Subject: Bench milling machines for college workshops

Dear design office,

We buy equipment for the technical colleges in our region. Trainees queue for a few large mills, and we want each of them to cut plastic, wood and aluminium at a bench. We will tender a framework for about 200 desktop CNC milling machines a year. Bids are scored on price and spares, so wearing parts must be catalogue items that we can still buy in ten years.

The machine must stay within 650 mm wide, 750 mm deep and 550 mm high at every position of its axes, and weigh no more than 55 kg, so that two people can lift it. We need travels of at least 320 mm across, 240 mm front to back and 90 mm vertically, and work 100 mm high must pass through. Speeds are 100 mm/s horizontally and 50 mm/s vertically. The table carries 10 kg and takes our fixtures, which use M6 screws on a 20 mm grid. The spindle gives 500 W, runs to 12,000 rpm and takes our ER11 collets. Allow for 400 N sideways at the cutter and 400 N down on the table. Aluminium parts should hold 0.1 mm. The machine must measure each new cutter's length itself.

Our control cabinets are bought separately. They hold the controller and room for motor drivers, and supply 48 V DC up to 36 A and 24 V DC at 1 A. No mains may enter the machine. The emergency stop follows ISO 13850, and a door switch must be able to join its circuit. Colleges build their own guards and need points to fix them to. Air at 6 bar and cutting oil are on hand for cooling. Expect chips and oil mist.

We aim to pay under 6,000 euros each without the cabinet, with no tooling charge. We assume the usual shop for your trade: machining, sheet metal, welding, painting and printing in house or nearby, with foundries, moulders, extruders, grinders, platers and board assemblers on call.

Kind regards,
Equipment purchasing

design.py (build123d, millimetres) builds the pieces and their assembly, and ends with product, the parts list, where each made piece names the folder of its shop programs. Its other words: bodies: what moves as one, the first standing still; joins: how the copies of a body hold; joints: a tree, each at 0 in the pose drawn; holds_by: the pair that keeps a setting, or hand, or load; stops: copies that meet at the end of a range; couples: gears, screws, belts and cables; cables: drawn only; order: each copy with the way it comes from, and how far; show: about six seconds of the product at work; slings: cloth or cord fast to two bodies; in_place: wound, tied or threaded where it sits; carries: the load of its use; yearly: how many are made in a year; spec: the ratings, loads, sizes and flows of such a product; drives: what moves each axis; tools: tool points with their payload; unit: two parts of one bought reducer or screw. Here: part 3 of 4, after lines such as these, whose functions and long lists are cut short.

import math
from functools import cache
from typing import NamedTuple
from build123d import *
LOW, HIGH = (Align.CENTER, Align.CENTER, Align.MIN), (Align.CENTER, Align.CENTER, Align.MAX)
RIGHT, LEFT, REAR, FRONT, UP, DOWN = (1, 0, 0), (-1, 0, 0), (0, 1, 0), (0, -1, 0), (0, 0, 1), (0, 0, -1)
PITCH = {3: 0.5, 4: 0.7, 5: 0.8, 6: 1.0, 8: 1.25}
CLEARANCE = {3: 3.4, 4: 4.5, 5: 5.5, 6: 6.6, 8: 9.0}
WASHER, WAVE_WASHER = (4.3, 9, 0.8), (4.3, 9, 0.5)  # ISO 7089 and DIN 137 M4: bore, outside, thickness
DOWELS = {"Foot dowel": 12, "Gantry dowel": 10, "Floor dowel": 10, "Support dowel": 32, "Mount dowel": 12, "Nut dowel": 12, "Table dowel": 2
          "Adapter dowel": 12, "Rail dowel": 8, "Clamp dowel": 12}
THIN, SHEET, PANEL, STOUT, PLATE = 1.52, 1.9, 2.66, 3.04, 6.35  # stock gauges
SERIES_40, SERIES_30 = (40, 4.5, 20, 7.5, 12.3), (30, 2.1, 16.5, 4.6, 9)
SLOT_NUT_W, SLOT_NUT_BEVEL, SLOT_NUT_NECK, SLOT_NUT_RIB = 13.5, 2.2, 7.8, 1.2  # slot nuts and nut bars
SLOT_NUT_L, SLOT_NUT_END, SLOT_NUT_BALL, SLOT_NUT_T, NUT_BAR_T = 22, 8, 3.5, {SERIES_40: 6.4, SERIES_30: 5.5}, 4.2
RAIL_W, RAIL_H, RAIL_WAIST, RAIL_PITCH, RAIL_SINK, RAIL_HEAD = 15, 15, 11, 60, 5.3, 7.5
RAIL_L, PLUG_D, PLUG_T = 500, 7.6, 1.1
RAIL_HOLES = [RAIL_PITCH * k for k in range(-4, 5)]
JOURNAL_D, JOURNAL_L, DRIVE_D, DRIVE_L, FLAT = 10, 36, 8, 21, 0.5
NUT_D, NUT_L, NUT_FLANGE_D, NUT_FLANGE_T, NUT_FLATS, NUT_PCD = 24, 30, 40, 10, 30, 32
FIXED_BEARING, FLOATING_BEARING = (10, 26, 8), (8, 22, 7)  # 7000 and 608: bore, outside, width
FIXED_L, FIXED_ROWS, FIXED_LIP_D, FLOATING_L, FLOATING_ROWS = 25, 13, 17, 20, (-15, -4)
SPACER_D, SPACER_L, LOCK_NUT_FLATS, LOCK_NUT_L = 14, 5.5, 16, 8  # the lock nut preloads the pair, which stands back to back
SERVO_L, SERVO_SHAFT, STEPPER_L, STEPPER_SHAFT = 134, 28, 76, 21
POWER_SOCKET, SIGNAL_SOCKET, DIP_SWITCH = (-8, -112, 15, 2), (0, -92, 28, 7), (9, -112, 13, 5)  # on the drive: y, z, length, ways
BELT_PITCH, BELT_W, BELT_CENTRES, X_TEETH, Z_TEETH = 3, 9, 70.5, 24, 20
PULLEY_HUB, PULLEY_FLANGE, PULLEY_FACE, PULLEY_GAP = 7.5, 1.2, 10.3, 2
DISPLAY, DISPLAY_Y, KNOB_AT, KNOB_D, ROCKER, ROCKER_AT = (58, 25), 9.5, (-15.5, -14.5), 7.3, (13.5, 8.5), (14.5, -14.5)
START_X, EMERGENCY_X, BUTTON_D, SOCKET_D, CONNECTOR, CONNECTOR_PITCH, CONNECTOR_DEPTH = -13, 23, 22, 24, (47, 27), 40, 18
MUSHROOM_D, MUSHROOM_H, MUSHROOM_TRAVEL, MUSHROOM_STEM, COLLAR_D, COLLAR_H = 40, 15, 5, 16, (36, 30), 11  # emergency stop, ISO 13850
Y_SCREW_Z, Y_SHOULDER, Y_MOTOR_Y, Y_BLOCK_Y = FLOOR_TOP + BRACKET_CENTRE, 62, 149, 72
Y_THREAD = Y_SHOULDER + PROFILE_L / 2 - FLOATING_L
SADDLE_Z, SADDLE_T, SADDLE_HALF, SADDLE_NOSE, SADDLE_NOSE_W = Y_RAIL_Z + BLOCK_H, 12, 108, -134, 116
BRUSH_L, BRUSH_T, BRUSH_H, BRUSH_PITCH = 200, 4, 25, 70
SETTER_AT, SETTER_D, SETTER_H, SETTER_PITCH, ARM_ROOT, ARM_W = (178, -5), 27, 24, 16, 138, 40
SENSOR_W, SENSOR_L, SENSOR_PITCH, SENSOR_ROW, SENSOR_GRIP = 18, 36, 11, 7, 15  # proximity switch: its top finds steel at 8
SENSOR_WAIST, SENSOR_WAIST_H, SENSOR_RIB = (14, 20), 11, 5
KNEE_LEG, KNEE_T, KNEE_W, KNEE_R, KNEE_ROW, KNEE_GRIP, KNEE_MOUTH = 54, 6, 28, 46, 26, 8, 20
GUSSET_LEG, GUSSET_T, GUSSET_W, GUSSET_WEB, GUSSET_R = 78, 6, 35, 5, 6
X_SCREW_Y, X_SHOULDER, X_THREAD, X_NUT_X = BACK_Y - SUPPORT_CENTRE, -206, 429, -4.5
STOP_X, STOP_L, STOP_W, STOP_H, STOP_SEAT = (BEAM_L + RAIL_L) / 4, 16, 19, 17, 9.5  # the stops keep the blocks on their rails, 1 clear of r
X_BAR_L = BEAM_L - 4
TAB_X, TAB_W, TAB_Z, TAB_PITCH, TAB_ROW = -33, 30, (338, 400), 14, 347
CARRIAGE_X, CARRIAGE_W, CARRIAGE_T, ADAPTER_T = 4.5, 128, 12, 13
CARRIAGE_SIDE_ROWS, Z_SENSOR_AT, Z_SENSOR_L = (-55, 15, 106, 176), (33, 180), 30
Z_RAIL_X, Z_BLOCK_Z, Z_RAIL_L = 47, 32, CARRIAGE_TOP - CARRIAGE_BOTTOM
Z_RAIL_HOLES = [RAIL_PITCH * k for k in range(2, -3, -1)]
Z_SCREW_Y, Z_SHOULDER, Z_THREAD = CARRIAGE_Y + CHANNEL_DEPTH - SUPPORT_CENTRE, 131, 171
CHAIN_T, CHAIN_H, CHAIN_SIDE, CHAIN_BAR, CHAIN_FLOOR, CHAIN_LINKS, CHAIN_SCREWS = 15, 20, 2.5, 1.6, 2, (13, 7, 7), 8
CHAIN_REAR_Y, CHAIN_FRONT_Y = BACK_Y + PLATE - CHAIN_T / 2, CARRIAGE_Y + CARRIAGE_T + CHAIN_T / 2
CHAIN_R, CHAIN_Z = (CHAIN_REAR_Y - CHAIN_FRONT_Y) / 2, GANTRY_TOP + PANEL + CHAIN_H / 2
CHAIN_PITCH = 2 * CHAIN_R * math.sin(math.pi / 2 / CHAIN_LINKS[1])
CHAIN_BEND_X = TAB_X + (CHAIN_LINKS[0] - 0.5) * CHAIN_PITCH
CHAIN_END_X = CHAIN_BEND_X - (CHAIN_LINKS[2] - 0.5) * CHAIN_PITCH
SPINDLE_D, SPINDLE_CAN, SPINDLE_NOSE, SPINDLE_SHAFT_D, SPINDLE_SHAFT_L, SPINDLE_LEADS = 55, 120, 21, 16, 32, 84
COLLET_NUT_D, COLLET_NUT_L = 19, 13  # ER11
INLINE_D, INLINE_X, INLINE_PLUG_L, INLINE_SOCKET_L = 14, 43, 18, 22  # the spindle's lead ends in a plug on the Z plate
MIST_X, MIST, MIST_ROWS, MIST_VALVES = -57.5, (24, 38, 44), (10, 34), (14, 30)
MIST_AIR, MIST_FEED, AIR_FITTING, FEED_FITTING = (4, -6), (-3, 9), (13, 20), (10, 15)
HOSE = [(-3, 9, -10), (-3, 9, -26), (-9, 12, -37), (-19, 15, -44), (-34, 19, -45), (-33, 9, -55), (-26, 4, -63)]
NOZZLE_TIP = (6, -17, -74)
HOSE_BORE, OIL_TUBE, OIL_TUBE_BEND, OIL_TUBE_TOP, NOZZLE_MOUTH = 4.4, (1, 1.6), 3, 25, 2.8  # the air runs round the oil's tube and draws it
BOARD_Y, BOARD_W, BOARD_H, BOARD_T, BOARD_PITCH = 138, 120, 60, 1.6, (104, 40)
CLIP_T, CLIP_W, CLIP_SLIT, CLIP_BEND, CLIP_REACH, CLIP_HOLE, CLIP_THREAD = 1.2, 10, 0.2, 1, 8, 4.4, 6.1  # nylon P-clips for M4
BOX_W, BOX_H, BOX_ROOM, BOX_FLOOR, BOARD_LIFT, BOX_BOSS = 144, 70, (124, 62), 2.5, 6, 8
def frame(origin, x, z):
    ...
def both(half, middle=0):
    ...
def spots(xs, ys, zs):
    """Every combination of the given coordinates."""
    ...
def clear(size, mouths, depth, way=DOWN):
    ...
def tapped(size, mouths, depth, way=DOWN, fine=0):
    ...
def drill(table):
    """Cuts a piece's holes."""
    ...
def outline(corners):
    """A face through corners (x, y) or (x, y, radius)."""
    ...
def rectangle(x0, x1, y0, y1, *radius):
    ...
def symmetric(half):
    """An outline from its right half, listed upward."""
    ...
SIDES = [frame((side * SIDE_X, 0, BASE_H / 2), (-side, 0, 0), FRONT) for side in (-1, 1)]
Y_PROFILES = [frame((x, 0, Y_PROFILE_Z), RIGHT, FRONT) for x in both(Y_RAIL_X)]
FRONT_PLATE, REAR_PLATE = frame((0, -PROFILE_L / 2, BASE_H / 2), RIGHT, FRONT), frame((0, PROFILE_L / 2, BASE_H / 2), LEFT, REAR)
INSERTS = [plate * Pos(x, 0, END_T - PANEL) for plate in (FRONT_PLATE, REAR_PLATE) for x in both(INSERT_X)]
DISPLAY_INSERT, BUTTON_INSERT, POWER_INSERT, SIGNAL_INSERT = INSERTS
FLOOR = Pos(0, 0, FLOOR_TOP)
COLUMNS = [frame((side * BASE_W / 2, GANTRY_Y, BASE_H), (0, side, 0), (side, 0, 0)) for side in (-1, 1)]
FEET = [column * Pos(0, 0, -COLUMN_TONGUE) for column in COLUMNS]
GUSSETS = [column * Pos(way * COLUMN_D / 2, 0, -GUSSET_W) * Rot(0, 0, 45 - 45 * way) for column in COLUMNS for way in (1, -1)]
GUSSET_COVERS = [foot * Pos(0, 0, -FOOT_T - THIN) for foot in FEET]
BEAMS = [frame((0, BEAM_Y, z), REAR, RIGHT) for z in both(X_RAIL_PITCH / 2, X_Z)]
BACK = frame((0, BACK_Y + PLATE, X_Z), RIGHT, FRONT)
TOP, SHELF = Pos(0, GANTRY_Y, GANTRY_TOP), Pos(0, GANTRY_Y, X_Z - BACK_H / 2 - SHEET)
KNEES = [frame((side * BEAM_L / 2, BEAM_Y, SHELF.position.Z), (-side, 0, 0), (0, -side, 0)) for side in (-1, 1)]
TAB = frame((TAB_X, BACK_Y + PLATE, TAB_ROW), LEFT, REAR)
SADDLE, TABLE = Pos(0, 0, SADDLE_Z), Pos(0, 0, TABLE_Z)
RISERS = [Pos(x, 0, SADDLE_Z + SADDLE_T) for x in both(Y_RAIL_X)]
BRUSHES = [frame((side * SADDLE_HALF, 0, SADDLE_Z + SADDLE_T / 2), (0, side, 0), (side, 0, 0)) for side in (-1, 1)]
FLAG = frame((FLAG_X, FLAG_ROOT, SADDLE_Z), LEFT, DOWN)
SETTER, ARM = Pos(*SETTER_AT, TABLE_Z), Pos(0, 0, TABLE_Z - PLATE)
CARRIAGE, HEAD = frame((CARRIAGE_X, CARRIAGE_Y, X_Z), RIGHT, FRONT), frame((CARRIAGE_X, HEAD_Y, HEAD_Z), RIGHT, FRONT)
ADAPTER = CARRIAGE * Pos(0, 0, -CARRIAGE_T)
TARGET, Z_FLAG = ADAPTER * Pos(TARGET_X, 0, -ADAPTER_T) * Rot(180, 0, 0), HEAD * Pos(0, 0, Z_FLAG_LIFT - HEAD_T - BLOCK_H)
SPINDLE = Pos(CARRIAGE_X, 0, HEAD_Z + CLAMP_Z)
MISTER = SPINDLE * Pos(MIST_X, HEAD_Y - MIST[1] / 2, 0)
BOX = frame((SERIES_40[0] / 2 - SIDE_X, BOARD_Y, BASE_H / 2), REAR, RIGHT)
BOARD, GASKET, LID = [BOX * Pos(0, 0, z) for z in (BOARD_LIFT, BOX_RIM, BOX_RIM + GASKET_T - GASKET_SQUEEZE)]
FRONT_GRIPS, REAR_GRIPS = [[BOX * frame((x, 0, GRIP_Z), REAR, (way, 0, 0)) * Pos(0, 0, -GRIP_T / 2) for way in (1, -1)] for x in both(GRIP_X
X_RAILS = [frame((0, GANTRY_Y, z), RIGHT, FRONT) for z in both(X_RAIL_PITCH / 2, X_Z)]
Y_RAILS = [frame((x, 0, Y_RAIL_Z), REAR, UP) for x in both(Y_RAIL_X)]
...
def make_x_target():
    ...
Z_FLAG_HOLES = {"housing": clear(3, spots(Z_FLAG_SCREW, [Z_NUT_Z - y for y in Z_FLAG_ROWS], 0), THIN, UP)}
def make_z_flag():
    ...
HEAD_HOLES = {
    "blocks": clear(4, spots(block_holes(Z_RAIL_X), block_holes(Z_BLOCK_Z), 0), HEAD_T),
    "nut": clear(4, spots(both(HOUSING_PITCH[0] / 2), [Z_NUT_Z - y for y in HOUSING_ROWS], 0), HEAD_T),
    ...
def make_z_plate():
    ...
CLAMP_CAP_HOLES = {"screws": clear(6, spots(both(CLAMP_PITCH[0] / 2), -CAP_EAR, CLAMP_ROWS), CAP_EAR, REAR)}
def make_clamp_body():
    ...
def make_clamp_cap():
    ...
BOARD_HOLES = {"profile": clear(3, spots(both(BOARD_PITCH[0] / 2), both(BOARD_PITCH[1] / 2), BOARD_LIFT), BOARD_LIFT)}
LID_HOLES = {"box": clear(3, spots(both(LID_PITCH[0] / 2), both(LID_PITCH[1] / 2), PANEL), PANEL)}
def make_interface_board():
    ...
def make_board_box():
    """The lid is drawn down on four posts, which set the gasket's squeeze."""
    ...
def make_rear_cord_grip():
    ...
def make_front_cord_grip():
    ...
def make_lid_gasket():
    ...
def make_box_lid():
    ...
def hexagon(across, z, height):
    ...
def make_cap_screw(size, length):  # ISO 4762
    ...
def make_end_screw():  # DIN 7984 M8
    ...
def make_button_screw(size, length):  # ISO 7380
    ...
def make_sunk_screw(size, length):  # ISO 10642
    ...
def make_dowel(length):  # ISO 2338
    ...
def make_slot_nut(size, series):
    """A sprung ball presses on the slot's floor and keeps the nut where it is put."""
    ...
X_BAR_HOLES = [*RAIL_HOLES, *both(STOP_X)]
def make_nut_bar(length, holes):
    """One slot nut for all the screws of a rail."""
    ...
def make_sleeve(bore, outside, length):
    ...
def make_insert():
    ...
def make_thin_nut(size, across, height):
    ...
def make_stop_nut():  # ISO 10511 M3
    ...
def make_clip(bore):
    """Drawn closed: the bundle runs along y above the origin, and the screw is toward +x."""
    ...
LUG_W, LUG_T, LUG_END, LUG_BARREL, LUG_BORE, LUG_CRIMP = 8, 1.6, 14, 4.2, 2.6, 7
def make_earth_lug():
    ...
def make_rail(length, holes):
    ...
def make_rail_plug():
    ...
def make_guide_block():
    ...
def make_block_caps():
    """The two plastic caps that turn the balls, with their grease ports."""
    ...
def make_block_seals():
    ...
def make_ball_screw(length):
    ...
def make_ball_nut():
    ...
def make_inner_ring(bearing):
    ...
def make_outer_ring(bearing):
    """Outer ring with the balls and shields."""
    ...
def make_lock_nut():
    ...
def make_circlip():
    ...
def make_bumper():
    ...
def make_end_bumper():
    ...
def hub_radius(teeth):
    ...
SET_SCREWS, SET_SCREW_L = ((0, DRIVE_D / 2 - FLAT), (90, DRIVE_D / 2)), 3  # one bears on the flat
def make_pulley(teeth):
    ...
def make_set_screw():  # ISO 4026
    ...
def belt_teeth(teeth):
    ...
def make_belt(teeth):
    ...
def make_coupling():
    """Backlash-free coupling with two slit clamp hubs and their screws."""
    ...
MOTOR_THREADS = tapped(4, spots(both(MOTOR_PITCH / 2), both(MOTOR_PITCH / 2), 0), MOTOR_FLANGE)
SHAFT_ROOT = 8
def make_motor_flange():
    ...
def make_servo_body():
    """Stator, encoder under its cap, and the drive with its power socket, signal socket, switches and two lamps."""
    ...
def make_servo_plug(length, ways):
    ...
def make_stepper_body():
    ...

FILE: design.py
def make_motor_shaft(length):
    with BuildPart() as shaft:
        with Locations((0, 0, -SHAFT_ROOT)):
            Cylinder(DRIVE_D / 2, SHAFT_ROOT + length, align=LOW)
        chamfer(shaft.edges().sort_by(Axis.Z)[-1], 0.5)
        with Locations((DRIVE_D - FLAT, 0, PULLEY_GAP)):
            Box(DRIVE_D, DRIVE_D, length, align=LOW, mode=Mode.SUBTRACT)
    return shaft.part


def make_spindle_motor():
    with BuildPart() as motor:
        Cylinder(SPINDLE_D / 2, SPINDLE_CAN, align=LOW)
        chamfer(motor.edges().sort_by(Axis.Z)[-1], 0.8)
        with BuildSketch(Plane.XY.offset(SPINDLE_CAN)):  # the fan's vents and the cap's screws
            for radius in (8, 13):
                for start in (10, 100, 190, 280):
                    SlotArc(CenterArc((0, 0), radius, start + 45 / radius, 70 - 90 / radius), 2.2)
            with PolarLocations(SPINDLE_D / 2 - 4, 3, 70):
                Circle(2.4)
        extrude(amount=-3, mode=Mode.SUBTRACT)
        with Locations(Pos(0, 0, SPINDLE_LEADS) * Rot(0, -90, 0)):  # grommet of the leads
            Cylinder(5.5, SPINDLE_D / 2 + 2, align=LOW)
    return motor.part


def make_inline_socket():
    with BuildPart() as body:
        Cylinder(INLINE_D / 2, INLINE_SOCKET_L, align=LOW)
        chamfer(body.edges().sort_by(Axis.Z)[-1], 2.5)
        Hole(INLINE_D / 2 - 2, 6)
        with Locations((INLINE_D / 2 - 2, 0)):  # key
            Box(2, 2, 6, align=LOW)
    return body.part


def make_inline_plug():
    with BuildPart() as plug:
        Cylinder(INLINE_D / 2 - 2, 6, align=LOW)
        with Locations((INLINE_D / 2 - 2, 0)):
            Box(2, 2, 6, align=LOW, mode=Mode.SUBTRACT)
        Cylinder(INLINE_D / 2 - 1, INLINE_PLUG_L, align=HIGH)
        chamfer(plug.edges().sort_by(Axis.Z)[0], 2)
        with BuildSketch():  # the ring that locks it
            Circle(INLINE_D / 2)
            with PolarLocations(INLINE_D / 2 + 0.3, 12):
                Circle(0.8, mode=Mode.SUBTRACT)
        extrude(amount=-8)
    return plug.part


def make_spindle_nose():
    with BuildPart() as nose:
        Cylinder(SPINDLE_D / 2, SPINDLE_NOSE, align=HIGH)
        chamfer(nose.edges().sort_by(Axis.Z)[0], 1)
        Hole(SPINDLE_SHAFT_D / 2 + 0.05)
    return nose.part


COLLET_Z = -SPINDLE_NOSE - SPINDLE_SHAFT_L


def make_spindle_shaft():
    with BuildPart() as shaft:
        with Locations((0, 0, COLLET_Z)):
            Cylinder(SPINDLE_SHAFT_D / 2, -COLLET_Z - 0.2, align=LOW)
            Cylinder(7, 8, align=HIGH)  # M14 x 0.75
        with Locations(*spots(0, both(SPINDLE_SHAFT_D / 2), COLLET_Z + 11)):  # spanner flats
            Box(SPINDLE_SHAFT_D, 3, 9, mode=Mode.SUBTRACT)
        with Locations((0, 0, COLLET_Z - 8)):
            Cone(5.5, 3.8, 12, align=LOW, mode=Mode.SUBTRACT)
    return shaft.part


def make_collet():
    with BuildPart() as collet:
        with Locations((0, 0, COLLET_Z - 8)):
            Cone(5.5, 3.8, 12, align=LOW)
            Cylinder(4, COLLET_NUT_L - 8, align=HIGH)
            Hole(3.175 / 2, 20)
    return collet.part


def make_collet_nut():
    with BuildPart() as nut:
        hexagon(17, COLLET_Z - COLLET_NUT_L, 6)
        with Locations((0, 0, COLLET_Z)):
            Cylinder(COLLET_NUT_D / 2, COLLET_NUT_L, align=HIGH, mode=Mode.INTERSECT)
            Cylinder(COLLET_NUT_D / 2, COLLET_NUT_L - 6, align=HIGH)
            CounterBoreHole(4, 7, 8, COLLET_NUT_L)
    return nut.part


# ---------------------------------------------------------------- bought: mist cooler
MIST_THREADS = tapped(4, spots(0, MIST[1] / 2, MIST_ROWS), 9, FRONT)
MIST_VALVE_PLACES = [MISTER * Pos(MIST_FEED[0], -MIST[1] / 2, z) * Rot(90, 0, 0) for z in MIST_VALVES]
NOZZLE = Location(Plane(HOSE[-1], z_dir=Vector(NOZZLE_TIP) - Vector(HOSE[-1])))
NOZZLE_ROOT, NOZZLE_L, BALL_R, SOCKET_R = 5, (Vector(NOZZLE_TIP) - Vector(HOSE[-1])).length, 6.5, 7.1


def make_mist_block():
    with BuildPart() as block:
        Box(*MIST, align=LOW)
        chamfer(block.edges(), 0.6)
        with Locations((*MIST_FEED, MIST[2])):  # coolant way, past the upper needle to the oil tube
            Hole(OIL_TUBE[1] / 2, MIST[2])
        with Locations(MIST_FEED):  # the air's way round the oil tube
            Cylinder(HOSE_BORE / 2, MIST_VALVES[0] + 4, align=LOW, mode=Mode.SUBTRACT)
        with Locations((*MIST_AIR, MIST[2])):  # air way, down to the lower needle
            Hole(1.5, MIST[2] - MIST_VALVES[0] + 2)
        with Locations(*[Pos(MIST_FEED[0], -MIST[1] / 2, z) * Rot(90, 0, 0) for z in MIST_VALVES]):
            Hole(1.3, MIST[1] / 2 + MIST_FEED[1] + 0.3)
        with Locations(Pos(0, MIST_AIR[1], MIST_VALVES[0]) * Rot(0, 90, 0)):
            Hole(1, 5)
        with Locations(*[Pos(-MIST[0] / 2, y, z) * Rot(0, -90, 0) for y, z in ((14, 22), (-14.5, 40), (-14.5, 4))]):
            Hole(2.2, 5)
        with Locations(Pos(-8.5, MIST[1] / 2, 32) * Rot(-90, 0, 0), Pos(-8.5, -MIST[1] / 2, 22) * Rot(90, 0, 0)):
            Hole(2, 3)
        drill({"plate": MIST_THREADS})
    return block.part


def make_needle_valve():
    with BuildPart() as valve:
        hexagon(11, 0, 5)
        Cylinder(5.2, 10, align=LOW)
        with BuildSketch(Plane.XY.offset(10)):
            Circle(4.2)
            with PolarLocations(4.4, 12):
                Circle(0.6, mode=Mode.SUBTRACT)
        extrude(amount=11)
        Cone(0.4, 1.3, 12, align=HIGH)
    return valve.part


def make_push_fitting(across, height):
    with BuildPart() as fitting:
        Cylinder(across * 0.35, height - 2, align=LOW)
        hexagon(across, 3, height * 0.45)
        with Locations((0, 0, 3)):
            Cylinder(across * 0.47, height - 7, align=LOW)
        with Locations((0, 0, height)):
            Cylinder(across * 0.5, 2, align=HIGH)
            CounterBoreHole(1, 2.1, 10, height)
    return fitting.part


def make_hose_nipple():
    with BuildPart() as nipple:
        hexagon(12, 0, -6)
        Cylinder(5.5, -HOSE[0][2], align=HIGH)
        Hole(HOSE_BORE / 2)
    return nipple.part


def make_coolant_hose():
    """Ball-and-socket segments, set by hand."""
    points = [Vector(at) for at in HOSE]
    segments = [(Location(Plane(a, z_dir=b - a)), (b - a).length) for a, b in zip(points, points[1:])]
    with BuildPart() as hose:
        for place, length in segments:
            with BuildSketch(Plane(place * Rot(90, 0, 0))):
                with BuildLine():
                    ball = ThreePointArc((0.6 * BALL_R, length - 0.8 * BALL_R), (BALL_R, length), (0, length + BALL_R))
                    Polyline(ball @ 1, (0, 0), (SOCKET_R, 0), (SOCKET_R, 1.5), ball @ 0)
                make_face()
            revolve(axis=Axis(place))
        with Locations(NOZZLE):
            Cone(SOCKET_R, 5.5, NOZZLE_ROOT, align=LOW)
        with Locations(NOZZLE * Pos(0, 0, NOZZLE_ROOT)):
            Cylinder(8, 6, align=LOW, mode=Mode.SUBTRACT)
        for place, length in [*segments, (NOZZLE, NOZZLE_ROOT)]:
            with Locations(place * Pos(0, 0, -1)):
                Cylinder(HOSE_BORE / 2, length + 2.2, align=LOW, mode=Mode.SUBTRACT)
    return hose.part


def make_nozzle():
    with BuildPart() as nozzle:
        hexagon(12, 11, 7)
        with BuildSketch(Plane.XZ):
            add(outline([(0, NOZZLE_ROOT), (5, NOZZLE_ROOT), (5, 20), (5.8, 20), (5.8, 22), (4.8, 22), (4.8, NOZZLE_L - 11), (2.6, NOZZLE_L - 7), (2, NOZZLE_L),
                         (0, NOZZLE_L)]))
        revolve(axis=Axis.Z)
        with Locations((0, 0, NOZZLE_L - 11)):
            Cylinder(HOSE_BORE / 2, NOZZLE_L, align=HIGH, mode=Mode.SUBTRACT)
            Cone(HOSE_BORE / 2, NOZZLE_MOUTH / 2, 11, align=LOW, mode=Mode.SUBTRACT)
    return nozzle.part


def make_oil_tube():
    """Runs from the coolant way, inside the hose, to the nozzle's mouth."""
    top = (*MIST_FEED, OIL_TUBE_TOP)
    with BuildPart() as tube:
        with BuildLine() as way:
            FilletPolyline(top, *HOSE[1:], NOZZLE_TIP, radius=OIL_TUBE_BEND)
        with BuildSketch(Plane(top)):
            Circle(OIL_TUBE[1] / 2)
            Circle(OIL_TUBE[0] / 2, mode=Mode.SUBTRACT)
        sweep(path=way.line)
    return tube.part


# ---------------------------------------------------------------- bought: chain, brushes, sensors and panel parts
def chain_pins():
    """The pivots, from the fixed end, about the middle of the bend."""
    fixed, bend, moving = CHAIN_LINKS
    return ([Vector((k - fixed) * CHAIN_PITCH, CHAIN_R) for k in range(fixed)] + [Vector(0, CHAIN_R).rotate(Axis.Z, -180 * k / bend) for k in range(bend)]
            + [Vector(-k * CHAIN_PITCH, -CHAIN_R) for k in range(moving + 1)])


CHAIN = Pos(CHAIN_BEND_X, CHAIN_REAR_Y - CHAIN_R, CHAIN_Z)
CHAIN_HOLES = {"tab": clear(3, spots(TAB_X - CHAIN_BEND_X, CHAIN_R + CHAIN_T / 2 - CHAIN_FLOOR, both(CHAIN_SCREWS / 2)), CHAIN_FLOOR, REAR),
               "carriage": clear(3, spots(CHAIN_END_X - CHAIN_BEND_X, CHAIN_FLOOR - CHAIN_R - CHAIN_T / 2, both(CHAIN_SCREWS / 2)), CHAIN_FLOOR, FRONT)}


@cache
def chain_link(inner, end):
    """Inner and outer links take turns; an end link is open toward the bend's middle."""
    bar = CHAIN_FLOOR if end else CHAIN_BAR
    with BuildPart() as link:
        with BuildSketch(*[Plane.XY.offset(z) for z in both((CHAIN_H - CHAIN_SIDE) / 2)]):
            SlotCenterToCenter(CHAIN_PITCH, CHAIN_T - 0.4 - 0.6 * inner)
        extrude(amount=CHAIN_SIDE / 2 - 0.6 * inner, both=True)
        with Locations(*spots(0, both((CHAIN_T - bar) / 2)[end:], 0)):
            Box(9, bar, CHAIN_H - 1.6)
        if not inner:
            with Locations(*spots(both(CHAIN_PITCH / 2), 0, both(CHAIN_H / 2))):
                Hole(2, 0.5)
    return link.part


def make_drag_chain():
    pins = chain_pins()
    with BuildPart() as chain:
        add([frame((a + b) / 2, b - a, UP) * chain_link(k % 2, k in (0, len(pins) - 2)) for k, (a, b) in enumerate(zip(pins, pins[1:]))])
        drill(CHAIN_HOLES)
    return chain.part


BRUSH_HOLES = {"saddle": clear(3, spots(both(BRUSH_PITCH / 2), 0, BRUSH_T), BRUSH_T)}


def make_strip_brush():
    with BuildPart() as brush:
        Box(BRUSH_L, SADDLE_T, BRUSH_T, align=LOW)
        with Locations((0, (SADDLE_T - BRUSH_H) / 2, BRUSH_T / 2)):
            Box(BRUSH_L - 2, BRUSH_H - 1, BRUSH_T / 2)
        drill(BRUSH_HOLES)
    return brush.part

SENSOR_SCREWS = clear(3, spots(SENSOR_ROW, both(SENSOR_PITCH / 2), SENSOR_GRIP), SENSOR_GRIP)


def make_home_sensor():
    with BuildPart() as sensor:
        extrude(outline(rectangle(SENSOR_WAIST[1], SENSOR_L, *both(SENSOR_W / 2))), SENSOR_W)
        chamfer(sensor.edges().group_by(Axis.Z)[-1], 0.6)
        extrude(outline(rectangle(0, SENSOR_WAIST[0], *both(SENSOR_W / 2 - 0.3))), SENSOR_GRIP)
        extrude(outline(rectangle(*SENSOR_WAIST, *both(SENSOR_W / 2 - 0.3))), SENSOR_WAIST_H)
        extrude(outline(rectangle(*SENSOR_WAIST, *both(SENSOR_RIB / 2))), SENSOR_GRIP - 1)
        with Locations(frame((0, 0, SENSOR_GRIP / 2), UP, LEFT)):  # the lead comes out here
            Hole(2, 1)
        with BuildSketch():
            with Locations(*spots(SENSOR_ROW + 1, both(SENSOR_PITCH / 2), 0)):
                SlotCenterToCenter(5, CLEARANCE[3])
        extrude(amount=SENSOR_W, mode=Mode.SUBTRACT)
    return sensor.part


def make_barrel_sensor():
    with BuildPart() as sensor:
        Cylinder(4, Z_SENSOR_L, align=HIGH)
        chamfer(sensor.edges().filter_by(GeomType.CIRCLE), 0.5)
    return sensor.part


SETTER_THREADS = tapped(3, spots(0, both(SETTER_PITCH / 2), 0), 8, UP)


def make_tool_setter():
    with BuildPart() as setter:
        with BuildSketch(Plane.XZ):
            add(outline([(0, 0), (SETTER_D / 2, 0), (SETTER_D / 2, 11), (SETTER_D / 2 + 1, 11), (SETTER_D / 2 + 1, 14), (10, 18), (10, SETTER_H, 1), (0, SETTER_H)]))
        revolve(axis=Axis.Z)
        drill({"arm": SETTER_THREADS})
    return setter.part


def make_setter_grommet():
    with BuildPart() as grommet:
        Cylinder(SETTER_LEAD_D / 2 + 0.15, PLATE, align=LOW)
        Cylinder(SETTER_LEAD_D / 2 + 1, 1.2, align=HIGH)
        Hole(1.5)
    return grommet.part


# The openings of the four inserts take these controls and connectors
START, EMERGENCY = [BUTTON_INSERT * Pos(x, 0, PANEL) for x in (START_X, EMERGENCY_X)]
BUTTON_DEPTH, SPEED_PANEL_DEPTH, SOCKET_DEPTH = 32, 14, 18
CONNECTOR_HOLES = {"insert": clear(3, spots(0, both(CONNECTOR_PITCH / 2), 2), 2)}


def make_button_body():
    with BuildPart() as body:
        Cylinder(12.5, 2.2, align=LOW)
        chamfer(body.edges().sort_by(Axis.Z)[-1], 0.8)
        Cylinder(BUTTON_D / 2, 16, align=HIGH)
        Cylinder(BUTTON_D / 2 - 1, BUTTON_DEPTH, align=HIGH)
        with Locations((0, 0, 2.2)):
            Hole(8.6, 2.5)
    return body.part


def make_button_face():
    with BuildPart() as face:
        with Locations((0, 0, -0.3)):
            Cylinder(8.5, 2.8, align=LOW)
        chamfer(face.edges().sort_by(Axis.Z)[-1], 0.3)
    return face.part


MUSHROOM_Z, LATCH_D, LATCH_T = COLLAR_H + MUSHROOM_TRAVEL + 0.5, MUSHROOM_STEM + 4, 2


def make_emergency_body():
    """Yellow collar, and a sealed back round the latch and the contacts."""
    with BuildPart() as body:
        Cone(COLLAR_D[0] / 2, COLLAR_D[1] / 2, COLLAR_H, align=LOW)
        fillet(body.edges().filter_by(GeomType.CIRCLE).sort_by(Axis.Z)[-1], 1.2)
        Cylinder(BUTTON_D / 2, 16, align=HIGH)
        Cylinder(BUTTON_D / 2 - 1, BUTTON_DEPTH, align=HIGH)
        Cylinder(LATCH_D / 2 + 0.2, MUSHROOM_TRAVEL + LATCH_T, align=LOW, mode=Mode.SUBTRACT)
        Cylinder(MUSHROOM_STEM / 2 + 0.1, COLLAR_H, align=LOW, mode=Mode.SUBTRACT)
    return body.part


def make_emergency_head():
    with BuildPart() as head:
        with Locations((0, 0, MUSHROOM_Z)):
            Cylinder(MUSHROOM_D / 2, MUSHROOM_H, align=LOW)
        fillet(head.edges().group_by(Axis.Z)[-1], MUSHROOM_H / 2)
        fillet(head.edges().group_by(Axis.Z)[0], 1.5)
        with Locations((0, 0, MUSHROOM_TRAVEL)):
            Cylinder(MUSHROOM_STEM / 2, MUSHROOM_Z, align=LOW)
            Cylinder(LATCH_D / 2, LATCH_T, align=LOW)
    return head.part


def make_speed_panel():
    with BuildPart() as panel:
        Box(68, 48, SPEED_PANEL_DEPTH, align=HIGH)
        with Locations((0, DISPLAY_Y)):
            Box(DISPLAY[0] - 0.8, DISPLAY[1] - 0.8, 1, align=LOW)
        with Locations(ROCKER_AT):
            Box(ROCKER[0] - 0.8, ROCKER[1] - 0.8, PANEL + 1.5, align=LOW)
        chamfer(panel.edges().filter_by(Axis.Y).group_by(Axis.Z)[-1].sort_by(Axis.X)[0], 2)
        with Locations(KNOB_AT):
            Cylinder(3.5, PANEL + 3, align=LOW)
            Cylinder(3, PANEL + 10, align=LOW)
    return panel.part


def make_signal_socket():
    with BuildPart() as body:
        Cylinder(SOCKET_D / 2 + 2, 1.5, align=LOW)
        Cylinder(SOCKET_D / 2 - 0.5, 6, align=LOW)
        Cylinder(SOCKET_D / 2, SOCKET_DEPTH, align=HIGH)
        with Locations((0, 0, 6)):
            Hole(SOCKET_D / 2 - 2, 10)
        with Locations((0, SOCKET_D / 2 - 2, 1)):  # key
            Box(2, 2, 10)
        with Locations((0, 0, -4)):
            for radius, count in ((7.3, 14), (4.4, 9), (1.5, 3)):
                with PolarLocations(radius, count):
                    Box(0.8, 0.8, 6, align=LOW)
    return body.part


def make_power_connector():
    with BuildPart() as body:
        extrude(outline(symmetric([(6, -25, 4), (CONNECTOR[0] / 2 + 2, -CONNECTOR[1] / 2 - 2, 3), (CONNECTOR[0] / 2 + 2, CONNECTOR[1] / 2 + 2, 3), (6, 25, 4)])), 2)
        extrude(outline(rectangle(*both(CONNECTOR[0] / 2), *both(CONNECTOR[1] / 2), 3)), -CONNECTOR_DEPTH)
        extrude(Pos(0, 0, 2) * outline([(-21, -11), (17, -11), (21, -7), (21, 11), (-21, 11)]), -12, mode=Mode.SUBTRACT)  # the cut corner keys the plug
        with Locations((-5, 0, -10)):
            with GridLocations(5, 5, 6, 4):
                Box(1.6, 1.6, 8, align=LOW)
        with Locations(*spots(15, both(4.5), -10)):  # air and coolant
            Cylinder(2.5, 8, align=LOW)
            Hole(1.2, 8)
        drill(CONNECTOR_HOLES)
    return body.part


# ---------------------------------------------------------------- screws and nuts: where they stand
CAP, BUTTON, SUNK = "ISO4762", "ISO7380", "ISO10642"
SCREW_SIZES = {  # all but the earth screw go in with a medium threadlocker, as do the set screws
    (CAP, 3, 12): ("Cover screw", "Setter screw"),
    (CAP, 3, 16): ("Board screw",),
    (CAP, 4, 12): ("Saddle screw", "Carriage screw"),
    (CAP, 4, 16): ("Y rail screw", "X nut screw"),
    (CAP, 4, 20): ("X rail screw", "Z rail screw", "Stop screw", "Flange screw", "Y nut screw", "Mist screw"),
    (CAP, 4, 25): ("Front support screw",),
    (CAP, 5, 8): ("Bracket screw",),
    (CAP, 5, 12): ("Mount screw",),
    (CAP, 5, 16): ("Foot screw", "Adapter screw"),
    (CAP, 5, 20): ("Knee screw",),
    (CAP, 5, 30): ("Support screw",),
    (CAP, 5, 50): ("Riser screw",),
    (CAP, 6, 16): ("Gusset screw", "Arm screw", "Clamp body screw"),
    (CAP, 6, 30): ("Clamp screw",),
    (CAP, 8, 30): ("Beam screw",),
    (BUTTON, 3, 5): ("Chain tab screw",),
    (BUTTON, 3, 6): ("Z flag screw",),
    (BUTTON, 3, 8): ("Chain end screw", "Flag screw", "Lid screw"),
    (BUTTON, 3, 10): ("Brush screw", "Connector screw"),
    (BUTTON, 3, 18): ("X sensor screw",),
    (BUTTON, 3, 20): ("Y sensor screw",),
    (BUTTON, 4, 8): ("Gusset cover screw", "Tab screw", "Clip screw", "Earth screw"),
    (BUTTON, 4, 12): ("Shelf screw", "Motor screw", "Side clip screw"),
    (BUTTON, 4, 16): ("Z plate screw", "Y motor screw"),
    (BUTTON, 5, 16): ("Back screw",),
    (SUNK, 3, 8): ("Insert screw", "Top corner screw", "Target screw"),
    (SUNK, 3, 12): ("Top screw",),
    (SUNK, 5, 12): ("Floor screw",),
    (SUNK, 5, 30): ("Table screw",)}


def fastener(piece):
    standard, size, length = next(kind for kind, pieces in SCREW_SIZES.items() if piece in pieces)
    return {CAP: make_cap_screw, BUTTON: make_button_screw, SUNK: make_sunk_screw}[standard](size, length)


def dowel(piece):
    return make_dowel(DOWELS[piece])


def under(seats, grip, slot, series=SERIES_40):
    """The slot nuts of screws that clamp that thickness, behind the lips of slots that run that way."""
    axes = [(seat.position, Plane(seat).z_dir) for seat in seats]
    return [frame(at - up * (grip + series[1]), slot, up) for at, up in axes]


RAIL_GRIP = RAIL_H - RAIL_SINK
X_RAIL_SCREWS, Y_RAIL_SCREWS = [[rail * Pos(x, 0, RAIL_GRIP) for rail in rails for x in RAIL_HOLES] for rails in (X_RAILS, Y_RAILS)]
Z_RAIL_SCREWS = [rail * Pos(x, 0, RAIL_GRIP) for rail in Z_RAILS for x in Z_RAIL_HOLES]
PLUGS = [seat * Pos(0, 0, RAIL_SINK) for seat in X_RAIL_SCREWS + Y_RAIL_SCREWS]
STOP_SCREWS = [stop * Pos(0, 0, STOP_SEAT) for stop in STOPS]
END_SCREWS = END_PLATE_HOLES["profiles"].seats(REAR_PLATE, FRONT_PLATE)
INSERT_SCREWS = INSERT_HOLES["corners"].seats(*INSERTS)
FLOOR_SCREWS = FLOOR_HOLES["profiles"].seats(FLOOR)
FOOT_SCREWS = RIGHT_COLUMN_HOLES["foot"].seats(*COLUMNS)
BEAM_SCREWS = LEFT_COLUMN_HOLES["beams"].seats(COLUMNS[0]) + RIGHT_COLUMN_HOLES["beams"].seats(COLUMNS[1])
GUSSET_BASE_SCREWS = GUSSET_HOLES["one leg"].seats(*GUSSETS[::2]) + GUSSET_HOLES["other leg"].seats(*GUSSETS[1::2])
GUSSET_FOOT_SCREWS = GUSSET_HOLES["other leg"].seats(*GUSSETS[::2]) + GUSSET_HOLES["one leg"].seats(*GUSSETS[1::2])
GUSSET_COVER_SCREWS = GUSSET_COVER_HOLES["foot"].seats(*GUSSET_COVERS)
BACK_COLUMN_SCREWS, BACK_BEAM_SCREWS = BACK_HOLES["columns"].seats(BACK), BACK_HOLES["beams"].seats(BACK)
TOP_COLUMN_SCREWS, TOP_BEAM_SCREWS = TOP_HOLES["columns"].seats(TOP), TOP_HOLES["beam"].seats(TOP)
SHELF_SCREWS = SHELF_HOLES["beam"].seats(SHELF)
KNEE_BEAM_SCREWS, KNEE_COLUMN_SCREWS = [holes.seats(*KNEES) for holes in KNEE_HOLES.values()]
BOARD_SEATS, LID_SCREWS = BOARD_HOLES["profile"].seats(BOX * Pos(0, 0, BOARD_T)), LID_HOLES["box"].seats(LID)
GANTRY_DOWELS = SIDE_HOLES["top dowel"].seats(SIDES[0]) + SIDE_HOLES["bottom dowel"].seats(SIDES[1])
COVER_SCREWS = [*COVER_HOLES["housing"].seats(COVERS[0])[::2], *SENSOR_BRACKET_HOLES["cover"].seats(SENSOR_BRACKET), *COVER_HOLES["housing"].seats(*COVERS[1:])]
FLANGE_SCREWS = [nut * Pos(at) * Pos(0, 0, -NUT_FLANGE_T) * Rot(180, 0, 0) for nut in NUTS for at in NUT_BOLTS]
SUPPORT_SCREWS = [seat for axis in (0, 2) for seat in FIXED_HOLES["feet"].seats(SCREWS[axis]) + FLOATING_HOLES["feet"].seats(FAR_ENDS[axis])]
MOTOR_SCREWS = [motor * Pos(at) * Pos(0, 0, STOUT) for motor in BELT_MOTORS for at in MOTOR_THREADS.mouths]
X_PULLEYS, Z_PULLEYS = [X_PULLEY, X_ROTOR * Pos(0, 0, PULLEY_GAP)], [Z_PULLEY, Z_ROTOR * Pos(0, 0, PULLEY_GAP)]
PULLEY_SCREWS = [place * Rot(0, 0, turn) * Pos(tip + SET_SCREW_L, 0, PULLEY_HUB / 2) * Rot(0, 90, 0) for place in X_PULLEYS + Z_PULLEYS for turn, tip in SET_SCREWS]
HEAD_SCREWS = HEAD_HOLES["blocks"].seats(HEAD) + HEAD_HOLES["nut"].seats(HEAD)
CONNECTOR_SCREWS = CONNECTOR_HOLES["insert"].seats(POWER_INSERT * Pos(0, 0, PANEL))
CLIP_WASHERS = [clip.place * Pos(0, 0, 2 * CLIP_T + CLIP_SLIT) for clip in CLIPS]
CLIP_SCREWS = [washer * Pos(0, 0, WASHER[2]) for washer in CLIP_WASHERS]


def clips(bore):
    return [clip.place * Pos(CLIP_REACH + bore / 2) * Rot(0, 0, 180) for clip in CLIPS if clip.bore == bore]


if __name__ == "__main__":
    side_profile, y_profile, beam, foot, gusset, gusset_cover = make_side_profile(), make_y_profile(), make_beam(), make_column_foot(), make_gusset(), make_gusset_cover()
    rail, z_rail, plug, stop = make_rail(RAIL_L, RAIL_HOLES), make_rail(Z_RAIL_L, Z_RAIL_HOLES), make_rail_plug(), make_rail_stop()
    guide_block, block_caps, block_seals = make_guide_block(), make_block_caps(), make_block_seals()
    fixed_housing, floating_housing, bearing_cover, spacer_ring = make_fixed_housing(), make_floating_housing(), make_bearing_cover(), make_spacer_ring()
    ball_nut, lock_nut, circlip, buffer, end_buffer = make_ball_nut(), make_lock_nut(), make_circlip(), make_bumper(), make_end_bumper()
    fixed_outer, floating_outer = make_outer_ring(FIXED_BEARING), make_outer_ring(FLOATING_BEARING)
    bracket, flange, servo_body, servo_shaft = make_motor_bracket(), make_motor_flange(), make_servo_body(), make_motor_shaft(SERVO_SHAFT)
    x_pulley, z_pulley, set_screw = make_pulley(X_TEETH), make_pulley(Z_TEETH), make_set_screw()
    riser, brush, sensor, valve, knee, end_screw = make_table_riser(), make_strip_brush(), make_home_sensor(), make_needle_valve(), make_knee_brace(), make_end_screw()
    x_bar, y_bar, rear_grip, front_grip = make_nut_bar(X_BAR_L, X_BAR_HOLES), make_nut_bar(RAIL_L, RAIL_HOLES), make_rear_cord_grip(), make_front_cord_grip()
    power_plug, signal_plug = make_servo_plug(*POWER_SOCKET[2:]), make_servo_plug(*SIGNAL_SOCKET[2:])
    assembly = Compound(children=[
        *[place * side_profile for place in SIDES],  # Side profile
        *[place * y_profile for place in Y_PROFILES],  # Y profile
        FRONT_PLATE * make_front_plate(),  # Front plate-1
        REAR_PLATE * make_rear_plate(),  # Rear plate-1
        *[place * end_screw for place in END_SCREWS],  # End screw
        DISPLAY_INSERT * make_display_insert(),  # Display insert-1
        BUTTON_INSERT * make_button_insert(),  # Button insert-1
        POWER_INSERT * make_power_insert(),  # Power insert-1
        SIGNAL_INSERT * make_signal_insert(),  # Signal insert-1
        *[place * fastener("Insert screw") for place in INSERT_SCREWS],  # Insert screw
        DISPLAY_INSERT * make_speed_panel(),  # Speed panel-1
        DISPLAY_INSERT * Pos(*KNOB_AT, PANEL) * make_thin_nut(7, 10, 2),  # Speed panel nut-1
        START * make_button_body(),  # Button body-1
        START * make_button_face(),  # Button face-1
        EMERGENCY * make_emergency_body(),  # Emergency stop body-1
        EMERGENCY * make_emergency_head(),  # Emergency stop head-1
        *[place * Pos(0, 0, -PANEL - 3) * make_thin_nut(BUTTON_D, 25, 3) for place in (START, EMERGENCY)],  # Button nut
        POWER_INSERT * Pos(0, 0, PANEL) * make_power_connector(),  # Power connector-1
        *[place * fastener("Connector screw") for place in CONNECTOR_SCREWS],  # Connector screw
        *[place * Pos(0, 0, -2 - PANEL) * Rot(180, 0, 0) * make_stop_nut() for place in CONNECTOR_SCREWS],  # Connector nut
        EARTH_LUG * make_earth_lug(),  # Earth lug-1
        EARTH_LUG * Pos(0, 0, LUG_T) * make_sleeve(*WASHER),  # Earth washer-1
        EARTH_LUG * Pos(0, 0, LUG_T + WASHER[2]) * make_sleeve(*WAVE_WASHER),  # Earth spring washer-1
        EARTH_LUG * Pos(0, 0, LUG_T + WASHER[2] + WAVE_WASHER[2]) * fastener("Earth screw"),  # Earth screw-1
        SIGNAL_INSERT * Pos(0, 0, PANEL) * make_signal_socket(),  # Signal socket-1
        SIGNAL_INSERT * Pos(0, 0, -3) * make_thin_nut(SOCKET_D, 27, 3),  # Signal socket nut-1
        BOARD * make_interface_board(),  # Interface board-1
        BOX * make_board_box(),  # Board box-1
        *[place * fastener("Board screw") for place in BOARD_SEATS],  # Board screw
        *[place * make_slot_nut(3, SERIES_40) for place in under(BOARD_SEATS, BOARD_T + BOARD_LIFT, REAR)],  # Board nut
        *[place * rear_grip for place in REAR_GRIPS],  # Rear cord grip
        *[place * front_grip for place in FRONT_GRIPS],  # Front cord grip
        GASKET * make_lid_gasket(),  # Lid gasket-1
        LID * make_box_lid(),  # Box lid-1
        *[place * Pos(0, 0, -PANEL) * make_insert() for place in LID_SCREWS],  # Lid insert
        *[place * fastener("Lid screw") for place in LID_SCREWS],  # Lid screw
        FLOOR * make_floor_plate(),  # Floor plate-1
        *[place * fastener("Floor screw") for place in FLOOR_SCREWS],  # Floor screw
        *[place * make_slot_nut(5, SERIES_30) for place in under(FLOOR_SCREWS, PLATE, REAR, SERIES_30)],  # Floor nut
        *[place * dowel("Floor dowel") for place in FLOOR_HOLES["profile dowels"].seats(FLOOR)],  # Floor dowel
        *[place * dowel("Support dowel") for place in FLOOR_HOLES["support dowels"].seats(FLOOR)],  # Support dowel
        *[place * dowel("Mount dowel") for place in FLOOR_HOLES["mount dowels"].seats(FLOOR)],  # Mount dowel
        FLOOR * Pos(0, Y_SHOULDER + FIXED_L / 2) * make_support_riser(),  # Support riser-1
        COLUMNS[0] * make_left_column(),  # Left column-1
        COLUMNS[1] * make_right_column(),  # Right column-1
        *[place * foot for place in FEET],  # Column foot
        *[place * dowel("Foot dowel") for place in RIGHT_COLUMN_HOLES["dowel"].seats(*COLUMNS)],  # Foot dowel
        *[place * dowel("Gantry dowel") for place in GANTRY_DOWELS],  # Gantry dowel
        *[place * fastener("Foot screw") for place in FOOT_SCREWS],  # Foot screw
        *[place * gusset for place in GUSSETS],  # Gusset
        *[place * fastener("Gusset screw") for place in GUSSET_FOOT_SCREWS + GUSSET_BASE_SCREWS],  # Gusset screw
        *[place * make_slot_nut(6, SERIES_40) for place in under(GUSSET_BASE_SCREWS, GUSSET_T, REAR)],  # Gusset nut
        *[place * gusset_cover for place in GUSSET_COVERS],  # Gusset cover
        *[place * fastener("Gusset cover screw") for place in GUSSET_COVER_SCREWS],  # Gusset cover screw
        *[place * beam for place in BEAMS],  # Beam
        *[place * fastener("Beam screw") for place in BEAM_SCREWS],  # Beam screw
        BACK * make_back_plate(),  # Back plate-1
        *[place * fastener("Back screw") for place in BACK_COLUMN_SCREWS + BACK_BEAM_SCREWS],  # Back screw
        *[place * make_slot_nut(5, SERIES_40) for place in under(BACK_BEAM_SCREWS, PLATE, RIGHT)],  # Back nut
        TOP * make_top_cover(),  # Top cover-1
        *[place * fastener("Top corner screw") for place in TOP_COLUMN_SCREWS],  # Top corner screw
        *[place * fastener("Top screw") for place in TOP_BEAM_SCREWS],  # Top screw
        *[place * make_slot_nut(3, SERIES_40) for place in under(TOP_BEAM_SCREWS, PANEL, RIGHT)],  # Top nut
        SHELF * make_shelf(),  # Shelf-1
        *[place * fastener("Shelf screw") for place in SHELF_SCREWS],  # Shelf screw
        *[place * make_slot_nut(4, SERIES_40) for place in under(SHELF_SCREWS, SHEET, RIGHT)],  # Shelf nut
        *[place * knee for place in KNEES],  # Knee brace
        *[place * fastener("Knee screw") for place in KNEE_BEAM_SCREWS + KNEE_COLUMN_SCREWS],  # Knee screw
        *[place * make_slot_nut(5, SERIES_40) for place in under(KNEE_BEAM_SCREWS, KNEE_GRIP + SHEET, RIGHT)],  # Knee nut
        TAB * make_chain_tab(),  # Chain tab-1
        *[place * fastener("Tab screw") for place in TAB_HOLES["back"].seats(TAB)],  # Tab screw
        CHAIN * make_drag_chain(),  # Drag chain-1
        *[place * fastener("Chain tab screw") for place in CHAIN_HOLES["tab"].seats(CHAIN)],  # Chain tab screw
        *[place * fastener("Chain end screw") for place in CHAIN_HOLES["carriage"].seats(CHAIN)],  # Chain end screw
        *[place * rail for place in X_RAILS + Y_RAILS],  # Rail
        *[place * z_rail for place in Z_RAILS],  # Z rail
        *[place * fastener("X rail screw") for place in X_RAIL_SCREWS],  # X rail screw
        *[place * fastener("Y rail screw") for place in Y_RAIL_SCREWS],  # Y rail screw
        *[place * fastener("Z rail screw") for place in Z_RAIL_SCREWS],  # Z rail screw
        *[place * x_bar for place in under(X_RAILS, 0, RIGHT)],  # X rail nut
        *[place * y_bar for place in under(Y_RAILS, 0, REAR, SERIES_30)],  # Y rail nut
        *[place * plug for place in PLUGS],  # Rail plug
        *[place * stop for place in STOPS],  # Rail stop
        *[place * fastener("Stop screw") for place in STOP_SCREWS],  # Stop screw
        *[place * guide_block for place in BLOCKS],  # Guide block
        *[place * block_caps for place in BLOCKS],  # Block caps
        *[place * block_seals for place in BLOCKS],  # Block seals
        X_SCREW * make_ball_screw(X_THREAD),  # X ball screw-1
        Y_SCREW * make_ball_screw(Y_THREAD),  # Y ball screw-1
        Z_SCREW * make_ball_screw(Z_THREAD),  # Z ball screw-1
        *[place * ball_nut for place in NUTS],  # Ball nut
        NUTS[0] * make_x_nut_housing(),  # X nut housing-1
        NUTS[1] * make_nut_housing(),  # Nut housing-1
        NUTS[2] * make_z_nut_housing(),  # Z nut housing-1
        *[place * fastener("Flange screw") for place in FLANGE_SCREWS],  # Flange screw
        *[place * buffer for place in SCREWS],  # Bumper
        *[place * end_buffer for place in END_BUMPERS],  # End bumper
        *[place * fixed_housing for place in SCREWS],  # Fixed housing
        *[place * make_inner_ring(FIXED_BEARING) for place in FIXED_BEARINGS],  # Fixed bearing inner
        *[place * fixed_outer for place in FIXED_BEARINGS],  # Fixed bearing outer
        *[place * spacer_ring for place in SPACERS],  # Spacer ring
        *[place * bearing_cover for place in COVERS],  # Bearing cover
        *[place * fastener("Cover screw") for place in COVER_SCREWS],  # Cover screw
        *[place * Pos(0, 0, LOCK_NUT_Z) * lock_nut for place in SCREWS],  # Lock nut
        *[place * floating_housing for place in FAR_ENDS],  # Floating housing
        *[place * make_inner_ring(FLOATING_BEARING) for place in FAR_ENDS],  # Floating bearing inner
        *[place * floating_outer for place in FAR_ENDS],  # Floating bearing outer
        *[place * Pos(0, 0, FLOATING_BEARING[2]) * circlip for place in FAR_ENDS],  # Circlip
        *[place * fastener("Support screw") for place in SUPPORT_SCREWS],  # Support screw
        *[place * fastener("Riser screw") for place in FIXED_HOLES["feet"].seats(Y_SCREW)],  # Riser screw
        *[place * fastener("Front support screw") for place in FLOATING_HOLES["face"].seats(FAR_ENDS[1])],  # Front support screw
        *[place * bracket for place in BRACKETS],  # Motor bracket
        *[place * fastener("Bracket screw") for place in BRACKET_HOLES["foot"].seats(*BRACKETS)],  # Bracket screw
        Y_MOTOR * make_y_motor_mount(),  # Y motor mount-1
        *[place * fastener("Mount screw") for place in MOUNT_HOLES["foot"].seats(Y_MOTOR)],  # Mount screw

        *[place * fastener("Y motor screw") for place in MOUNT_HOLES["motor"].seats(Y_MOTOR)],  # Y motor screw
        *[place * flange for place in SERVOS],  # Servo flange
        *[place * servo_body for place in SERVOS],  # Servo body
        *[place * servo_shaft for place in (X_ROTOR, Y_MOTOR)],  # Servo shaft
        *[place * power_plug for place in POWER_PLUGS],  # Servo power plug
        *[place * signal_plug for place in SIGNAL_PLUGS],  # Servo signal plug
        Z_MOTOR * flange,  # Stepper flange-1
        Z_MOTOR * make_stepper_body(),  # Stepper body-1
        Z_ROTOR * make_motor_shaft(STEPPER_SHAFT),  # Stepper shaft-1
        *[place * fastener("Motor screw") for place in MOTOR_SCREWS],  # Motor screw
        *[place * x_pulley for place in X_PULLEYS],  # X pulley
        *[place * z_pulley for place in Z_PULLEYS],  # Z pulley
        *[place * set_screw for place in PULLEY_SCREWS],  # Set screw
        X_BELT * make_belt(X_TEETH),  # X belt-1
        Z_BELT * make_belt(Z_TEETH),  # Z belt-1
        COUPLING * make_coupling(),  # Coupling-1
        SENSOR_BRACKET * make_sensor_bracket(),  # Sensor bracket-1
        *[place * sensor for place in SENSORS],  # Home sensor
        *[place * fastener("X sensor screw") for place in SENSOR_SCREWS.seats(SENSORS[0])],  # X sensor screw
        *[place * fastener("Y sensor screw") for place in SENSOR_SCREWS.seats(SENSORS[1])],  # Y sensor screw
        TARGET * make_x_target(),  # X target-1
        *[place * fastener("Target screw") for place in TARGET_HOLES["carriage"].seats(TARGET)],  # Target screw
        Z_FLAG * make_z_flag(),  # Z flag-1
        *[place * fastener("Z flag screw") for place in Z_FLAG_HOLES["housing"].seats(Z_FLAG)],  # Z flag screw
        Z_SENSOR * make_barrel_sensor(),  # Z sensor-1
        CARRIAGE * Pos(*Z_SENSOR_AT, -CARRIAGE_T - 4) * make_thin_nut(8, 13, 4),  # Z sensor nut-1
        SADDLE * make_saddle(),  # Saddle-1
        *[place * fastener("Saddle screw") for place in SADDLE_HOLES["blocks"].seats(SADDLE)],  # Saddle screw
        *[place * fastener("Y nut screw") for place in SADDLE_HOLES["nut"].seats(SADDLE)],  # Y nut screw
        *[place * dowel("Nut dowel") for place in SADDLE_HOLES["nut dowels"].seats(SADDLE)],  # Nut dowel
        *[place * brush for place in BRUSHES],  # Strip brush
        *[place * fastener("Brush screw") for place in BRUSH_HOLES["saddle"].seats(*BRUSHES)],  # Brush screw
        FLAG * make_home_flag(),  # Home flag-1
        *[place * fastener("Flag screw") for place in FLAG_HOLES["saddle"].seats(FLAG)],  # Flag screw
        *[place * riser for place in RISERS],  # Table riser
        *[place * dowel("Table dowel") for place in SADDLE_HOLES["table dowels"].seats(SADDLE)],  # Table dowel
        TABLE * make_table(),  # Table-1
        *[place * fastener("Table screw") for place in TABLE_HOLES["saddle"].seats(TABLE)],  # Table screw
        ARM * make_setter_arm(),  # Setter arm-1
        *[place * fastener("Arm screw") for place in ARM_HOLES["table"].seats(ARM)],  # Arm screw
        ARM * Pos(*SETTER_AT) * make_setter_grommet(),  # Setter grommet-1
        SETTER * make_tool_setter(),  # Tool setter-1
        *[place * fastener("Setter screw") for place in ARM_HOLES["setter"].seats(ARM)],  # Setter screw
        ADAPTER * make_adapter_plate(),  # Adapter plate-1
        *[place * fastener("Carriage screw") for place in ADAPTER_HOLES["blocks"].seats(ADAPTER)],  # Carriage screw
        *[place * fastener("X nut screw") for place in ADAPTER_HOLES["nut"].seats(ADAPTER)],  # X nut screw
        *[place * dowel("Adapter dowel") for place in ADAPTER_HOLES["dowels"].seats(ADAPTER)],  # Adapter dowel
        CARRIAGE * make_carriage(),  # Carriage-1
        *[place * fastener("Adapter screw") for place in CARRIAGE_HOLES["adapter"].seats(CARRIAGE)],  # Adapter screw
        *[place * dowel("Rail dowel") for place in CARRIAGE_HOLES["rail dowels"].seats(CARRIAGE)],  # Rail dowel
        HEAD * make_z_plate(),  # Z plate-1
        *[place * fastener("Z plate screw") for place in HEAD_SCREWS],  # Z plate screw
        *[place * dowel("Clamp dowel") for place in HEAD_HOLES["dowels"].seats(HEAD)],  # Clamp dowel
        SPINDLE * make_clamp_body(),  # Clamp body-1
        *[place * fastener("Clamp body screw") for place in HEAD_HOLES["clamp"].seats(HEAD)],  # Clamp body screw
        SPINDLE * make_clamp_cap(),  # Clamp cap-1
        *[place * fastener("Clamp screw") for place in CLAMP_CAP_HOLES["screws"].seats(SPINDLE)],  # Clamp screw
        SPINDLE * make_spindle_motor(),  # Spindle motor-1
        SPINDLE * make_spindle_nose(),  # Spindle nose-1
        SPINDLE * make_spindle_shaft(),  # Spindle shaft-1
        INLINE * make_inline_plug(),  # Spindle plug-1
        INLINE * make_inline_socket(),  # Spindle socket-1
        SPINDLE * make_collet(),  # Collet-1
        SPINDLE * make_collet_nut(),  # Collet nut-1
        MISTER * make_mist_block(),  # Mist block-1
        *[place * fastener("Mist screw") for place in HEAD_HOLES["mister"].seats(HEAD)],  # Mist screw
        *[place * valve for place in MIST_VALVE_PLACES],  # Needle valve
        MISTER * Pos(*MIST_AIR, MIST[2]) * make_push_fitting(*AIR_FITTING),  # Air fitting-1
        MISTER * Pos(*MIST_FEED, MIST[2]) * make_push_fitting(*FEED_FITTING),  # Coolant fitting-1
        MISTER * Pos(*MIST_FEED) * make_hose_nipple(),  # Hose nipple-1
        MISTER * make_coolant_hose(),  # Coolant hose-1
        MISTER * NOZZLE * make_nozzle(),  # Nozzle-1
        MISTER * make_oil_tube(),  # Oil tube-1
        *[place * make_clip(16) for place in clips(16)],  # Back clip
        *[place * make_clip(14) for place in clips(14)],  # Loom clip
        *[place * make_clip(10) for place in clips(10)],  # Head clip
        *[place * make_clip(8) for place in clips(8)],  # Tube clip
        *[place * make_clip(7) for place in clips(7)],  # Side clip
        *[place * make_clip(6) for place in clips(6)],  # Front clip
        *[place * make_clip(3) for place in clips(3)],  # Lead clip
        *[place * make_sleeve(*WASHER) for place in CLIP_WASHERS],  # Clip washer
        *[place * fastener("Clip screw") for place in CLIP_SCREWS[:-len(SIDE_CLIPS)]],  # Clip screw
        *[place * fastener("Side clip screw") for place in CLIP_SCREWS[-len(SIDE_CLIPS):]],  # Side clip screw
        *[place * make_slot_nut(4, SERIES_40) for place in under([clip.place for clip in SIDE_CLIPS], 0, REAR)],  # Side clip nut
        *[place * make_slot_nut(4, SERIES_30) for place in under([clip.place for clip in SETTER_CLIPS], 0, REAR, SERIES_30)],  # Lead clip nut
    ])


# ---------------------------------------------------------------- the product
def made(piece, material, finish):
    return {piece: {"folder": piece.lower().replace(" ", "_"), "material": material, "finish": finish}}


def bought(name, material, finish, grams, threads=(), **more):
    return {"bought": name, "material": material, "finish": finish, "grams": grams, **({"threads": list(threads)} if threads else {}), **more}


def thread(male, size, pitch, start, end):
    ends = [list(at) if isinstance(at, (tuple, Vector)) else [0, 0, at] for at in (start, end)]
    return {"male": male, "d": size, "pitch": pitch, "from": ends[0], "to": ends[1]}


def threads_of(holes):
    return [thread(False, holes.size, holes.pitch, at, Vector(at) + Vector(holes.way) * holes.depth) for at in holes.mouths]


def slot_nut(size, series, grams):
    return bought(f"T-slot nut for profile {series[0]}, slot 8, M{size}, with sprung ball, steel", "mild steel", "zinc steel", grams,
                  [thread(False, size, PITCH[size], SLOT_NUT_RIB, -SLOT_NUT_T[series])])


def nut_bar(length, holes, grams):
    return bought(f"long slot nut for a size 15 rail, slot 8, {length} long, {len(holes)} threads M4, steel", "mild steel", "zinc steel", grams,
                  threads_of(tapped(4, spots(holes, 0, SLOT_NUT_RIB), SLOT_NUT_RIB + NUT_BAR_T)))


def panel_nut(size, pitch, height, grams):
    return bought(f"thin panel nut M{size}x{pitch}", "brass", "nickel", grams, [thread(False, size, pitch, 0, height)])


def ball_screw(grams):
    return bought(BALL_SCREW, "bearing steel", "bright steel", grams, [thread(True, JOURNAL_D, 1, -JOURNAL_L, -SPACER_L - 2 * FIXED_BEARING[2])])


def pulley(teeth):
    tapped_hub = [thread(False, 3, PITCH[3], *[Vector(radius, 0, PULLEY_HUB / 2).rotate(Axis.Z, turn) for radius in (hub_radius(teeth), DRIVE_D / 2)]) for turn,
                  _ in SET_SCREWS]
    return bought(f"timing pulley HTD 3M, {teeth} teeth, 9 mm belt, bore 8, hub tapped M3", "aluminium 6061", "aluminium", teeth * 0.6, tapped_hub)


def belt(teeth):
    name = f"timing belt round-tooth 3 mm, 9 wide, endless, {BELT_PITCH * belt_teeth(teeth)} long, {belt_teeth(teeth)} teeth"
    return bought(name, "rubber", "black rubber", 4.2, flexible=True)


def copies(piece, first, last=None):
    return [f"{piece}-{number}" for number in range(first, (last or first) + 1)]


def share(axis, counts):
    """The copies that belong to one axis."""
    return [copy for piece, count in counts.items() for copy in copies(piece, axis * count + 1, (axis + 1) * count)]


def put(what, way=None, travel=30):
    return {"put": [what] if isinstance(what, str) else what, **({"from": list(way), "travel": travel} if way else {})}


def group(name, *steps):
    return {"group": name, "steps": list(steps)}


def blocks(first, last):
    return [copy for piece in ("Guide block", "Block caps", "Block seals") for copy in copies(piece, first, last)]


def run_on(numbers, way, travel):
    """Guide blocks go onto their rails from the end, one after the other."""
    return [put(blocks(number, number), way, travel) for number in numbers]


def bearing(kind, number):
    return [f"{kind} bearing inner-{number}", f"{kind} bearing outer-{number}"]


def fit_pulley(letter, number, way):
    """The pulley goes on its shaft; then its two set screws go in."""
    first = 4 * (letter == "Z") + 2 * (number - 1)
    return [put(f"{letter} pulley-{number}", way, 25),
            *[put(f"Set screw-{k + 1}", [round(v, 4) for v in Plane(PULLEY_SCREWS[k]).z_dir], 8) for k in (first, first + 1)]]


def screw_set(axis):
    """A ball screw with its nut housing, bearings and supports, built on the bench."""
    letter, n = "XYZ"[axis], axis + 1
    far = [round(v) for v in Plane(SCREWS[axis]).z_dir]
    near, length = [-v for v in far], (X_THREAD, Y_THREAD, Z_THREAD)[axis]
    # the Z nut's flange screws go in loose; they are tightened from above once the head is bolted on and lowered
    only_z = [put(share(axis, {"Flange screw": 6}), near), put("Z flag-1", REAR), put(copies("Z flag screw", 1, 2), REAR)] if letter == "Z" else []
    return [group(f"{letter} fixed support", put(f"Fixed housing-{n}"), put(bearing("Fixed", 2 * n - 1), near), put(bearing("Fixed", 2 * n), near),
                  put(f"Bearing cover-{n}", near),
                  *([] if axis else [put("Sensor bracket-1", near, 40)]), put(share(axis, {"Cover screw": 4}), near), put(f"Bumper-{n}", far, 15)),
            group(f"{letter} screw set", put([f"{letter} ball screw-1", f"Ball nut-{n}"]), put(NUT_HOUSINGS[axis], far, length),
                  *only_z, put(f"End bumper-{n}", far, length),
                  put(f"Spacer ring-{2 * n - 1}", near, 60), put(f"@{letter} fixed support", near, 80), put(f"Spacer ring-{2 * n}", near, 40),
                  put(f"Lock nut-{n}", near, 35),
                  put(bearing("Floating", n), far, 15), put(f"Circlip-{n}", far, 8), put(f"Floating housing-{n}", far, 15),
                  *([] if letter == "Y" else fit_pulley(letter, 1, near)))]


def clip_set(clip):
    """The copies of a clip, its washer and its screw."""
    number, plain = CLIPS.index(clip) + 1, len(CLIPS) - len(SIDE_CLIPS)
    screw = f"Clip screw-{number}" if number <= plain else f"Side clip screw-{number - plain}"
    return [f"{CLIP_PIECES[clip.bore]}-{sum(other.bore == clip.bore for other in CLIPS[:number])}", f"Clip washer-{number}", screw]


def turning(axis):
    return [f"{'XYZ'[axis]} ball screw-1", *share(axis, {"Fixed bearing inner": 2, "Spacer ring": 2, "Lock nut": 1, "Floating bearing inner": 1, "Circlip": 1})]


def sliding(axis):
    return [NUT_HOUSINGS[axis], *share(axis, {"Guide block": 4, "Block caps": 4, "Block seals": 4, "Ball nut": 1, "Flange screw": 6, "End bumper": 1})]


def hinge(name, on, place, axis):
    return {"name": name, "type": "hinge", "on": on, "moves": name, "at": list(place.position), "axis": list(axis)}
